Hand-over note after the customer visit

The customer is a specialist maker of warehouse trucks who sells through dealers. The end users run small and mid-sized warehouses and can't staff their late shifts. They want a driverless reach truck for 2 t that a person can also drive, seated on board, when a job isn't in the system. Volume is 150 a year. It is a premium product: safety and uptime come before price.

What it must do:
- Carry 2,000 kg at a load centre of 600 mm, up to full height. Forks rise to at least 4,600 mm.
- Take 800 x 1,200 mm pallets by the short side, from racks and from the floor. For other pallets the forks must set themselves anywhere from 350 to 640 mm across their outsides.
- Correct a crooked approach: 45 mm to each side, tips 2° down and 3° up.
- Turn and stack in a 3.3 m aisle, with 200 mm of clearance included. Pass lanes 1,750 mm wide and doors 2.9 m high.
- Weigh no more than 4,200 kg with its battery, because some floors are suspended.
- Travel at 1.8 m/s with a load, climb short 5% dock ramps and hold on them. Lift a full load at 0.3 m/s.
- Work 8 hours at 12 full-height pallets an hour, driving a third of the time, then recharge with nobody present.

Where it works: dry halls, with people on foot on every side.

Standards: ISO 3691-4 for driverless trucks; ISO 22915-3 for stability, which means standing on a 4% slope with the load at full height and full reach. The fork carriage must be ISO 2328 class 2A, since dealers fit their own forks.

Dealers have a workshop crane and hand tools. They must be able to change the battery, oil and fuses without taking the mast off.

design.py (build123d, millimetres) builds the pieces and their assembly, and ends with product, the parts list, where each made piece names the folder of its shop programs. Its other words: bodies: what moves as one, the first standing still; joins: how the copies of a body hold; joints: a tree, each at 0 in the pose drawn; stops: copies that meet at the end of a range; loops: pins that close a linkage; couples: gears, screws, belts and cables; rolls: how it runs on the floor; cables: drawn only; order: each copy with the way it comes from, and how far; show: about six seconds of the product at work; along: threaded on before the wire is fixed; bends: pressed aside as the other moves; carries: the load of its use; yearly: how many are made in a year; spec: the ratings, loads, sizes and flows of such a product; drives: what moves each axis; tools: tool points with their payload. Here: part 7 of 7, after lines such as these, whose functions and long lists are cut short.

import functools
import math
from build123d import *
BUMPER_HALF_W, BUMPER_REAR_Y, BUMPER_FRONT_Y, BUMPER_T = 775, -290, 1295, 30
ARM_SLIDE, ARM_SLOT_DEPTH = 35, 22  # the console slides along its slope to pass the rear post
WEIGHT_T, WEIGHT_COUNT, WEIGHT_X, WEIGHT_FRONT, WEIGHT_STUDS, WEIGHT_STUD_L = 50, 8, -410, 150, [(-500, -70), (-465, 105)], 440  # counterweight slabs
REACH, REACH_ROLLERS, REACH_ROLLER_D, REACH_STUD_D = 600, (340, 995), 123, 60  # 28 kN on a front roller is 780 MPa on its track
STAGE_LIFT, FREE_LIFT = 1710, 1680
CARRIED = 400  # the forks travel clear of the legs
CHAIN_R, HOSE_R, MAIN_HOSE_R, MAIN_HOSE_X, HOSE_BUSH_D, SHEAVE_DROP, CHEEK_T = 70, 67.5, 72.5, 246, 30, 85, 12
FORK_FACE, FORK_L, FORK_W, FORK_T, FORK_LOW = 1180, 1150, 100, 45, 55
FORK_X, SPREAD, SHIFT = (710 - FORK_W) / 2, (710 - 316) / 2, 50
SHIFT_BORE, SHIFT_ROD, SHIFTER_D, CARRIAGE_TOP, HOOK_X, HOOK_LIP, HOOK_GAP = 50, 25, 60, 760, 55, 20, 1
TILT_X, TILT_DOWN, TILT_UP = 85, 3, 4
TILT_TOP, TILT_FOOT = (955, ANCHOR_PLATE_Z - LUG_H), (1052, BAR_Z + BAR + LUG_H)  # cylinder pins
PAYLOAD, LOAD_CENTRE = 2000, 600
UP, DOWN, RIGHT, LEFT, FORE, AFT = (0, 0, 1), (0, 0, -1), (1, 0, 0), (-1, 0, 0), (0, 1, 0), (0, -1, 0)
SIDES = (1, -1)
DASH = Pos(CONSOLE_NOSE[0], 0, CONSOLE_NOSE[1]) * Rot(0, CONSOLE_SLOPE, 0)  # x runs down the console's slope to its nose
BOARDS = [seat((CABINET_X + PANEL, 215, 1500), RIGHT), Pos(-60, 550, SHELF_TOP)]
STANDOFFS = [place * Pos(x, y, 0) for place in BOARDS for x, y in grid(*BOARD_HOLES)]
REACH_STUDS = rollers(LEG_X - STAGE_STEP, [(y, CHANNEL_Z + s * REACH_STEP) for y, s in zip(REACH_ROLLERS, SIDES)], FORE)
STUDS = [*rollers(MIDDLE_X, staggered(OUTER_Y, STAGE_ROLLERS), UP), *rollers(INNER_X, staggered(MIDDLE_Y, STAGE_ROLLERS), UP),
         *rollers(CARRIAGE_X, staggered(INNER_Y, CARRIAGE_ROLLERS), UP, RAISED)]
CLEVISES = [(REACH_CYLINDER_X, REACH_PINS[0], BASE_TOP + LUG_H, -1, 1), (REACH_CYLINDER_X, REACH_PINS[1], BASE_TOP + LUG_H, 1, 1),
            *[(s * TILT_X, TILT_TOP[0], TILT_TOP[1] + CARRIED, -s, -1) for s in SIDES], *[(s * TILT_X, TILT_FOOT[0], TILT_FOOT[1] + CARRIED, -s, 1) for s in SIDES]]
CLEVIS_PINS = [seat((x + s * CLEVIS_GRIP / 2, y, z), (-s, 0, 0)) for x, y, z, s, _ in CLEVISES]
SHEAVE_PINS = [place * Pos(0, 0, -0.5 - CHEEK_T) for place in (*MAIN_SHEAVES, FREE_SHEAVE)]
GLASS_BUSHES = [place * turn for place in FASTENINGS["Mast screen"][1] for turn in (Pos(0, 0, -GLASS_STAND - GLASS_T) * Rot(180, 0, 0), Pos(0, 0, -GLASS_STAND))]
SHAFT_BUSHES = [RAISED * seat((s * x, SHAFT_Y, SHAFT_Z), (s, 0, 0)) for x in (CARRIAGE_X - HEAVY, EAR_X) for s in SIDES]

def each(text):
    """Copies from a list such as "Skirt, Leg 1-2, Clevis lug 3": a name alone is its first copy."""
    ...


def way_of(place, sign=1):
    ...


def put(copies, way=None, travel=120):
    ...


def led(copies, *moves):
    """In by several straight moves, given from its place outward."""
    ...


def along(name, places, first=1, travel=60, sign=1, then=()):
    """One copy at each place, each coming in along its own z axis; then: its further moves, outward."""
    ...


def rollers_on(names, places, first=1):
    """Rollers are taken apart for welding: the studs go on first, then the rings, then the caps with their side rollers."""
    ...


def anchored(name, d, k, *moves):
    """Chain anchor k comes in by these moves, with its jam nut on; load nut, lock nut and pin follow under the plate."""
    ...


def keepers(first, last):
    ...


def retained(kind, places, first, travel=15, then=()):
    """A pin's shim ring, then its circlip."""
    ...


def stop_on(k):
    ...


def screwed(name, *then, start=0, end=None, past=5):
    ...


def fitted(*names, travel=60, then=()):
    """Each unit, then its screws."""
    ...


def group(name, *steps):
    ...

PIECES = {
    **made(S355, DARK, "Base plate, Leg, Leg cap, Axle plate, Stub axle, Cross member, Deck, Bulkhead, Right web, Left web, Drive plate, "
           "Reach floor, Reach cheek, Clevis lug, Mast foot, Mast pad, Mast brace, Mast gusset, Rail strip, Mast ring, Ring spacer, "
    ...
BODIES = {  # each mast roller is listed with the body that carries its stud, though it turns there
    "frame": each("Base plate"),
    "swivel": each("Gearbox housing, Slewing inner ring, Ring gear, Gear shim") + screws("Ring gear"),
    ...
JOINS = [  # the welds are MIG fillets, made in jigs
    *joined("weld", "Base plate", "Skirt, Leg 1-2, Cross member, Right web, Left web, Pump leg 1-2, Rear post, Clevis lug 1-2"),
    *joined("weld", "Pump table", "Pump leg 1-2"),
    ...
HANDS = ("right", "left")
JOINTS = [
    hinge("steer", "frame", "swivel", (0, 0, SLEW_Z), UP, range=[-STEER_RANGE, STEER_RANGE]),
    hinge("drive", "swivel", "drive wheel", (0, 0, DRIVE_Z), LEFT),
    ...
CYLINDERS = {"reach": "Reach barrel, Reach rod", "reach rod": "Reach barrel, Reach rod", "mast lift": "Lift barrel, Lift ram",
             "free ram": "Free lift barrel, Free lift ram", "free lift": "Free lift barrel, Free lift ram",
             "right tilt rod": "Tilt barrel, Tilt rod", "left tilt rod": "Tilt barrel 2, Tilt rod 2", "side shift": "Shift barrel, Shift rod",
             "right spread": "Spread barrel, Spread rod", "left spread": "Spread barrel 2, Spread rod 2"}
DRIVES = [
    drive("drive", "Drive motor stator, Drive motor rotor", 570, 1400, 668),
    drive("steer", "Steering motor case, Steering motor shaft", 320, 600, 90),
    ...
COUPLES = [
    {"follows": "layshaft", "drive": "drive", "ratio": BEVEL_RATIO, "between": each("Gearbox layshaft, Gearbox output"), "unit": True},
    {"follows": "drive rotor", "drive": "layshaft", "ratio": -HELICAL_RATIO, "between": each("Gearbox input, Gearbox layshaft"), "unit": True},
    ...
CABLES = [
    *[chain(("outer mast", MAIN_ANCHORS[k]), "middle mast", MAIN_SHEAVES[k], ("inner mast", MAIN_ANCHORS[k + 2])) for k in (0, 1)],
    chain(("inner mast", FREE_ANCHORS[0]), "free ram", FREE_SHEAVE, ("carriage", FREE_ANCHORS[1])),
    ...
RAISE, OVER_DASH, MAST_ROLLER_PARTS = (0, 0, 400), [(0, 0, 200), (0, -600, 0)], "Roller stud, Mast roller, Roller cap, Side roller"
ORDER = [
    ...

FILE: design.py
    *fitted("Valve block", travel=100, then=[(0, -100, 0), RAISE, (100, 0, 0)]), led("Pressure sensor", (0, -100, 0), RAISE), *fitted("Reach encoder"),
    put("Reach barrel, Reach rod", FORE, 850), *along("Clevis pin", CLEVIS_PINS[:1], 1, 80, -1, [(0, 0, 600)]),
    *retained("Clevis", CLEVIS_PINS[:1], 1, then=[(0, 0, 600)]),
    put("Weight stud 1-2", UP, 500), *[led(f"Counterweight {k + 1}", (0, 0, 600), (100, 0, 0), (0, -600, 0)) for k in range(WEIGHT_COUNT)], put("Nut M16 5-6", UP),
    put("Battery plug, Battery socket", UP), *screwed("Battery plug"),
    *fitted("Fuse box", "Steering controller", "Steering contactor", "Converter", "Safety relay", "Fan"),
    # Cabinet, roof and cab
    put("Grommet D14 1-5, Grommet D26 1-3", DOWN), put("Grommet D42 1-2", LEFT), put("Aerial, Indicator 1-3", UP), put("Nut M12 3", DOWN, 250),
    led("Nut M12 1", (0, 0, -280), (200, 0, 0)), led("Nut M12 2", (0, 0, -280), (-200, 0, 0)), led("Nut M12 4", (0, 0, -280), (0, 100, 0), (200, 0, 0)),
    *fitted("Computer", "Safety controller", "Network switch", "Inertial sensor", travel=350), *along("Standoff", STANDOFFS), *along("Output board", BOARDS),
    *screwed("Board"),
    put("Pendant socket", LEFT, 30), led("Contact block 8", (90, 0, 0), (0, 240, 0), (300, 0, 0)), *screwed("Band ties"), *screwed("Cabinet ties"),
    *stop_on(2), led("Contact block 9", (0, 30, 0), (70, 0, 0), (0, 270, 0), (300, 0, 0)), *stop_on(3), put("Contact block 10", RIGHT, 200),
    *stop_on(4), led("Contact block 11", (0, 0, -30), (150, 0, 0), (0, -200, 0)),
    group("door", put("Door"), *fitted("Screen", "Speaker", "Door handle", "Service port"),
          *stop_on(1), put("Stop button, Start button, Selector 1-3, Reset button", RIGHT), put("Contact block 1-7", LEFT)), put("@door", RIGHT), *screwed("Door"),
    put("Navigation scanner, Scanner head", UP), *screwed("Navigation scanner"), *fitted("Radio box", "Box aerial", "Beacon", "Rear scanner", "Scanner hood"),
    put("Grommet D14 7", AFT, 30), put("Rear projector", AFT), *screwed("Rear projector"),
    put("Line projector 1-2, Spot lamp, Obstacle camera", UP), *screwed("Lamp"),
    group("floor", put("Floor plate"), put("Floor mat", UP), put("Grommet D18 3, Grommet D26 4", DOWN), *fitted("Presence switch"), put("Sill tread", UP), *screwed("Sill tread")),
    led("@floor", (0, 0, 330), (110, 0, 0), (0, -700, 0)), *screwed("Floor plate"), *fitted("Lever module"),
    group("console", put("Console"), put("Rivet nut M8 1-4", FORE)),
    led("@console", (0, -8, 0), tuple(Plane(DASH).x_dir * ARM_SLIDE), (0, -700, 0)), *screwed("Console"),
    group("screen", put("Mast screen"), *along("Glass bush", GLASS_BUSHES)), put("@screen", AFT, 700), *screwed("Mast screen"),
    *fitted("Sounder", then=[(0, 0, -250)]),
    put("Steering sensor, Steering sensor shaft", way_of(DASH)), *screwed("Steering sensor", *OVER_DASH), *fitted("Display"), put("Handwheel", way_of(DASH)),
    *screwed("Handwheel", *OVER_DASH),
    group("knee panel", put("Knee panel"), put("Knee stay", LEFT)),
    led("@knee panel", (0, -10, 0), (100, 0, 0), (0, -600, 0)), *screwed("Knee panel", past=700), *screwed("Knee stay"),
    group("seat", put("Motor cover"), put("Seat plate", UP), put("Tank hatch", UP), *screwed("Tank hatch"), put("Seat", UP), *screwed("Seat")),
    led("@seat", (0, 0, 12), (-150, 0, 0), (0, -700, 0)),
    *screwed("Seat plate", (0, 0, 520), (-250, 0, 0), end=2), *screwed("Seat plate", (-250, 0, 0), start=2),
    group("pedals", put("Pedal plate"), put("Grommet D18 1-2", DOWN), put("Pedal 1-2, Pedal tread 1-2", UP), *screwed("Pedal")),
    led("@pedals", (0, 0, 35), (100, 0, 0), (0, -700, 0)), *screwed("Pedal plate", (0, 0, 110), (300, 0, 0), (0, -700, 0), end=2), *screwed("Pedal plate", start=2),
    # Battery
    group("battery", put("Battery floor"), put("Battery side 1-2", UP), put("Battery end 1-2", UP), put("Battery bearer 1-2, Battery guide 1-2", DOWN),
          *fitted("Slide strip"), put("Grommet D14 6, Grommet D18 4-5", FORE), *fitted("Battery module", travel=850),
          group("lid", put("Battery lid"), *fitted("Battery manager")), put("@lid", UP), *screwed("Battery lid")),
    led("@battery", (0, 400, 0), (0, 0, 1200)), *screwed("Battery"),
    # Reach carriage
    group("reach carriage", put("Reach floor"), put("Reach cheek 1-2, Clevis lug 3-4, Clamp post 2, Chain guide 1-2", UP), *keepers(2, 2),
          *rollers_on("Reach stud, Reach roller, Reach roller cap, Reach side roller", REACH_STUDS), put("Mast pin 1-2", UP),
          put("Hose clamp 3, Hose clamp 5", UP), put("Hose clamp 4, Hose clamp 6", UP), put("Clamp cover 2-3", UP), *screwed("Hose clamp", start=2, end=6)),
    put("@reach carriage", FORE, 1400), *along("Clevis pin", CLEVIS_PINS[1:2], 2, 80, -1), *retained("Clevis", CLEVIS_PINS[1:2], 2),
    *[step for k in (1, 2) for step in (
        group(f"stop {k}", put(f"Channel stop {k}"), put(f"Scanner guard {2 * k - 1}-{2 * k}", FORE), put(f"Reach buffer {k}", AFT)), put(f"@stop {k}", FORE))],
    *screwed("Channel stop"), *fitted("Front scanner", travel=80), *fitted("Side scanner", "Side hood"),
    # Mast, built on its own line
    group("mast", put("Mast foot"), put("Outer rail 1-2", UP), put("Rail strip 1-2", FORE), put("Mast brace", UP), put("Mast pad 1-2", UP), put("Mast gusset 1-2", UP),
          put("Mast ring", AFT, 420), put("Ring spacer 1-2", AFT), put("Mast ring 2", AFT, 420), put("Twin hose bush, Lift hose bush", DOWN),
          *fitted("Lift encoder", "Stage switch"),
          put("Lift barrel 1-2, Lift ram 1-2", UP, 2400), *screwed("Lift barrel"), *[step for k in (1, 2) for step in anchored("Main chain anchor", 16, k, (0, 0, 120))],
          group("middle stage", put("Middle tie"), put("Middle rail 1-2", FORE), *rollers_on(MAST_ROLLER_PARTS, STUDS[:4])),
          put("@middle stage", UP, 2400),
          group("inner stage", put("Seat tie"), put("Inner rail 1-2", FORE), put("Mid tie, Top tie", AFT), put("Carriage stop 1-2", FORE),
                *rollers_on(MAST_ROLLER_PARTS, STUDS[4:8], 5), *[step for k in (3, 4) for step in anchored("Main chain anchor", 16, k, (0, 0, 120))],
                put("P-clip D25 1-2", UP), *screwed("P-clip"), put("Twin hose bush 2, Cable bush", DOWN),
                group("free cylinder", put("Free lift barrel, Free lift ram"), group("yoke", put("Yoke plate"), put("Sheave cheek 5-6", UP), put("Chain keeper", UP), *keepers(9, 9)),
                      put("@yoke", UP), *screwed("Yoke"),
                      group("free sheave", put("Free sheave"), put("Sheave bush 5", LEFT), put("Sheave bush 6", RIGHT)), put("@free sheave", FORE, 150),
                      put("Free sheave pin", LEFT, 170), *retained("Sheave", SHEAVE_PINS[2:], 3)),
                led("@free cylinder", (0, 0, 20), (0, 200, 0)), *screwed("Free lift barrel"), *anchored("Free chain anchor", 20, 1, (0, 0, 125), (0, -100, 0)),
                group("carriage", put("Anchor plate"), put("Clevis lug 5-8", DOWN), *keepers(3, 4), put("Carriage side", RIGHT), put("Carriage side 2", LEFT),
                      put("Carriage tie 1-2", AFT),
                      *rollers_on(MAST_ROLLER_PARTS, STUDS[8:], 9), *along("Shaft bush", SHAFT_BUSHES[:2]),
                      led("Selector valve", (0, 0, 20), (0, -200, 0)), *screwed("Selector valve"),
                      group("tilt frame", put("Pressure bar"), put("Clevis lug 9-12", UP), put("Tilt arm", RIGHT), put("Tilt arm 2", LEFT),
                            *keepers(5, 6), *keepers(10, 10), *fitted("Slide pad"),
                            put("Grease nipple 1-2", AFT), put("Shift barrel, Shift rod", RIGHT, 360), put("Shift shim", LEFT, 20), put("Shift circlip", LEFT, 20)),
                      put("@tilt frame", FORE, 150),
                      put("Tilt barrel 1-2, Tilt rod 1-2", FORE, 200),
                      *[step for k in range(2, 6) for step in along("Clevis pin", CLEVIS_PINS[k:k + 1], k + 1, 70, -1) + retained("Clevis", CLEVIS_PINS[k:k + 1], k + 1, 10)],
                      *anchored("Free chain anchor", 20, 2, (0, 0, 380)),
                      group("fork plate", put("Fork plate"), put("Back bar 1-2", AFT), put("Shift ear 1-2, Side rib 1-2, Lower hook 1-2", AFT), put("Switch bracket", DOWN),
                            *along("Shaft bush", SHAFT_BUSHES[2:], 3),
                            put("Spread barrel 1-2, Spread rod 1-2", FORE), *screwed("Spread barrel"),
                            put("Fork lug 1-2", FORE), *screwed("Spread rod", (0, -100, 0), past=1),
                            *[led(f"Fork {k + 1}", (-s * FORK_X, 0, 0), (0, 0, 15), (0, 200, 0)) for k, s in enumerate(SIDES)],
                            *fitted("Fork catch"), *screwed("Fork clamp"), put("Tip sensor 1-2", FORE),
                            group("backrest", put("Backrest bar"), put("Backrest slat 1-6", UP), put("Backrest hoop", UP)), put("@backrest", UP), *screwed("Backrest"),
                            *fitted("Junction box", "Pallet camera", "Tilt sensor", travel=100),
                            led("Load switch", (0, 10, 0), (0, 0, -80)), *screwed("Load switch")),
                      led("@fork plate", (0, 0, -HOOK_LIP - 1), (0, 200, 0)), put("Tilt shaft", LEFT, 700), *screwed("Shaft"), *screwed("Shift rod")),
                put("@carriage", DOWN, 1600)), put("@inner stage", UP, 2400),
          group("head", put("Mast head"), put("Sheave cheek 1-4", DOWN), *keepers(7, 8), put("Head band", AFT, 200),
                *[step for k, s in enumerate(SIDES) for step in (
                    group(f"{HANDS[k]} sheave", put(f"Main sheave {k + 1}"), put(f"Sheave bush {2 * k + 1}", (-s, 0, 0)),
                          put(f"Sheave bush {2 * k + 2}", (s, 0, 0))), put(f"@{HANDS[k]} sheave", DOWN, 150))],
                *along("Main sheave pin", SHEAVE_PINS[:2], 1, 115, -1), *retained("Sheave", SHEAVE_PINS[:2], 1)),
          put("@head", UP, 220), *screwed("Mast head"), *screwed("Lift ram")),
    put("@mast", UP, 500), put("Mast shim 1-2", UP, 220), *screwed("Mast"),
    # Hood, shells and bumper; with the mast in, the hood lifts 160 and slides off sideways, which opens the fuses
    group("hood", put("Hood"), put("Hood front", FORE), put("Hood back", AFT), *stop_on(5), led("Contact block 12", (0, -30, 0), (0, 0, -150))),
    led("@hood", (0, 0, 160), (1400, 0, 0)), *screwed("Hood"),
    put("Right shell", (0.6, -0.8, 0), 300), *screwed("Right shell"), put("Left shell", (-0.6, -0.8, 0), 300), *screwed("Left shell"), *fitted("Charging plate"),
    put("Side panel", RIGHT), *screwed("Side panel"), put("Edge rail", AFT, 1600), *screwed("Edge rail"), put("Contact edge", AFT, 1600),
]


def lift(mm):
    return {"mast lift": mm, **{f"{hand} sheave": -math.degrees(mm / CHAIN_R) for hand in HANDS}}


def free_lift(mm):
    return {"free lift": mm, "free sheave": math.degrees(mm / 2 / CHAIN_R)}


product = {
    "name": "Driverless reach truck, 2 t",
    "yearly": 150,
    "pieces": PIECES,
    "bodies": BODIES,
    "joins": JOINS,
    "joints": JOINTS,
    "stops": [{"joint": joint["name"], "at": end, "between": each(CYLINDERS[joint["name"]])} for joint in JOINTS if joint["name"] in CYLINDERS for end in joint["range"]],
    "loops": [{"between": [f"{hand} tilt rod", "tilt frame"], "at": (s * TILT_X, TILT_FOOT[0], TILT_FOOT[1] + CARRIED), "axis": RIGHT} for hand, s in zip(HANDS, SIDES)]
    + [{"between": ["reach rod", "outer mast"], "at": CLEVISES[1][:3], "axis": RIGHT}],
    "couples": COUPLES,
    "bends": [each(f"Reach buffer {k}, Reach roller {2 * k}") for k in (1, 2)],
    "drives": DRIVES,
    "tools": [{"on": f"Fork-{k + 1}", "at": (s * FORK_X, FORK_FACE + LOAD_CENTRE, FORK_LOW + CARRIED), "payload_kg": PAYLOAD / 2} for k, s in enumerate(SIDES)],
    "rolls": {"along": FORE, "wheels": [["drive", "Drive wheel-1"], ["right wheel", "Load tyre-1"], ["left wheel", "Load tyre-2"]], "driven_by": "drive"},
    "carries": [{"on": each("Fork 1-2"), "newtons": round(PAYLOAD * 9.81)}, {"on": each("Seat"), "newtons": 1000}],
    "cables": CABLES,
    "order": ORDER,
    "show": [
        {"move": {"steer": 60, "handwheel": 180}, "seconds": 0.7}, {"move": {"steer": 0, "handwheel": 0}, "seconds": 0.6},
        {"move": {"drive": 300, "right spread": -120, "left spread": -120}, "seconds": 1.2},
        {"move": {**free_lift(FREE_LIFT - CARRIED), "side shift": SHIFT}, "seconds": 1.2}, {"move": lift(1100), "seconds": 1.3},
        {"move": {"reach": REACH}, "seconds": 0.9}, {"move": {**lift(1160), "tilt": TILT_UP, "side shift": 0}, "seconds": 0.6},
        {"move": {"reach": 0}, "seconds": 0.9}, {"move": lift(0), "seconds": 1.1}, {"move": {**free_lift(0), "drive": 0}, "seconds": 1.2},
    ],
    "spec": {"size": [2 * BUMPER_HALF_W, FORK_FACE + FORK_L - BUMPER_REAR_Y, None], "grams": 3400000, "volts": 48, "run_hours": 8},
}
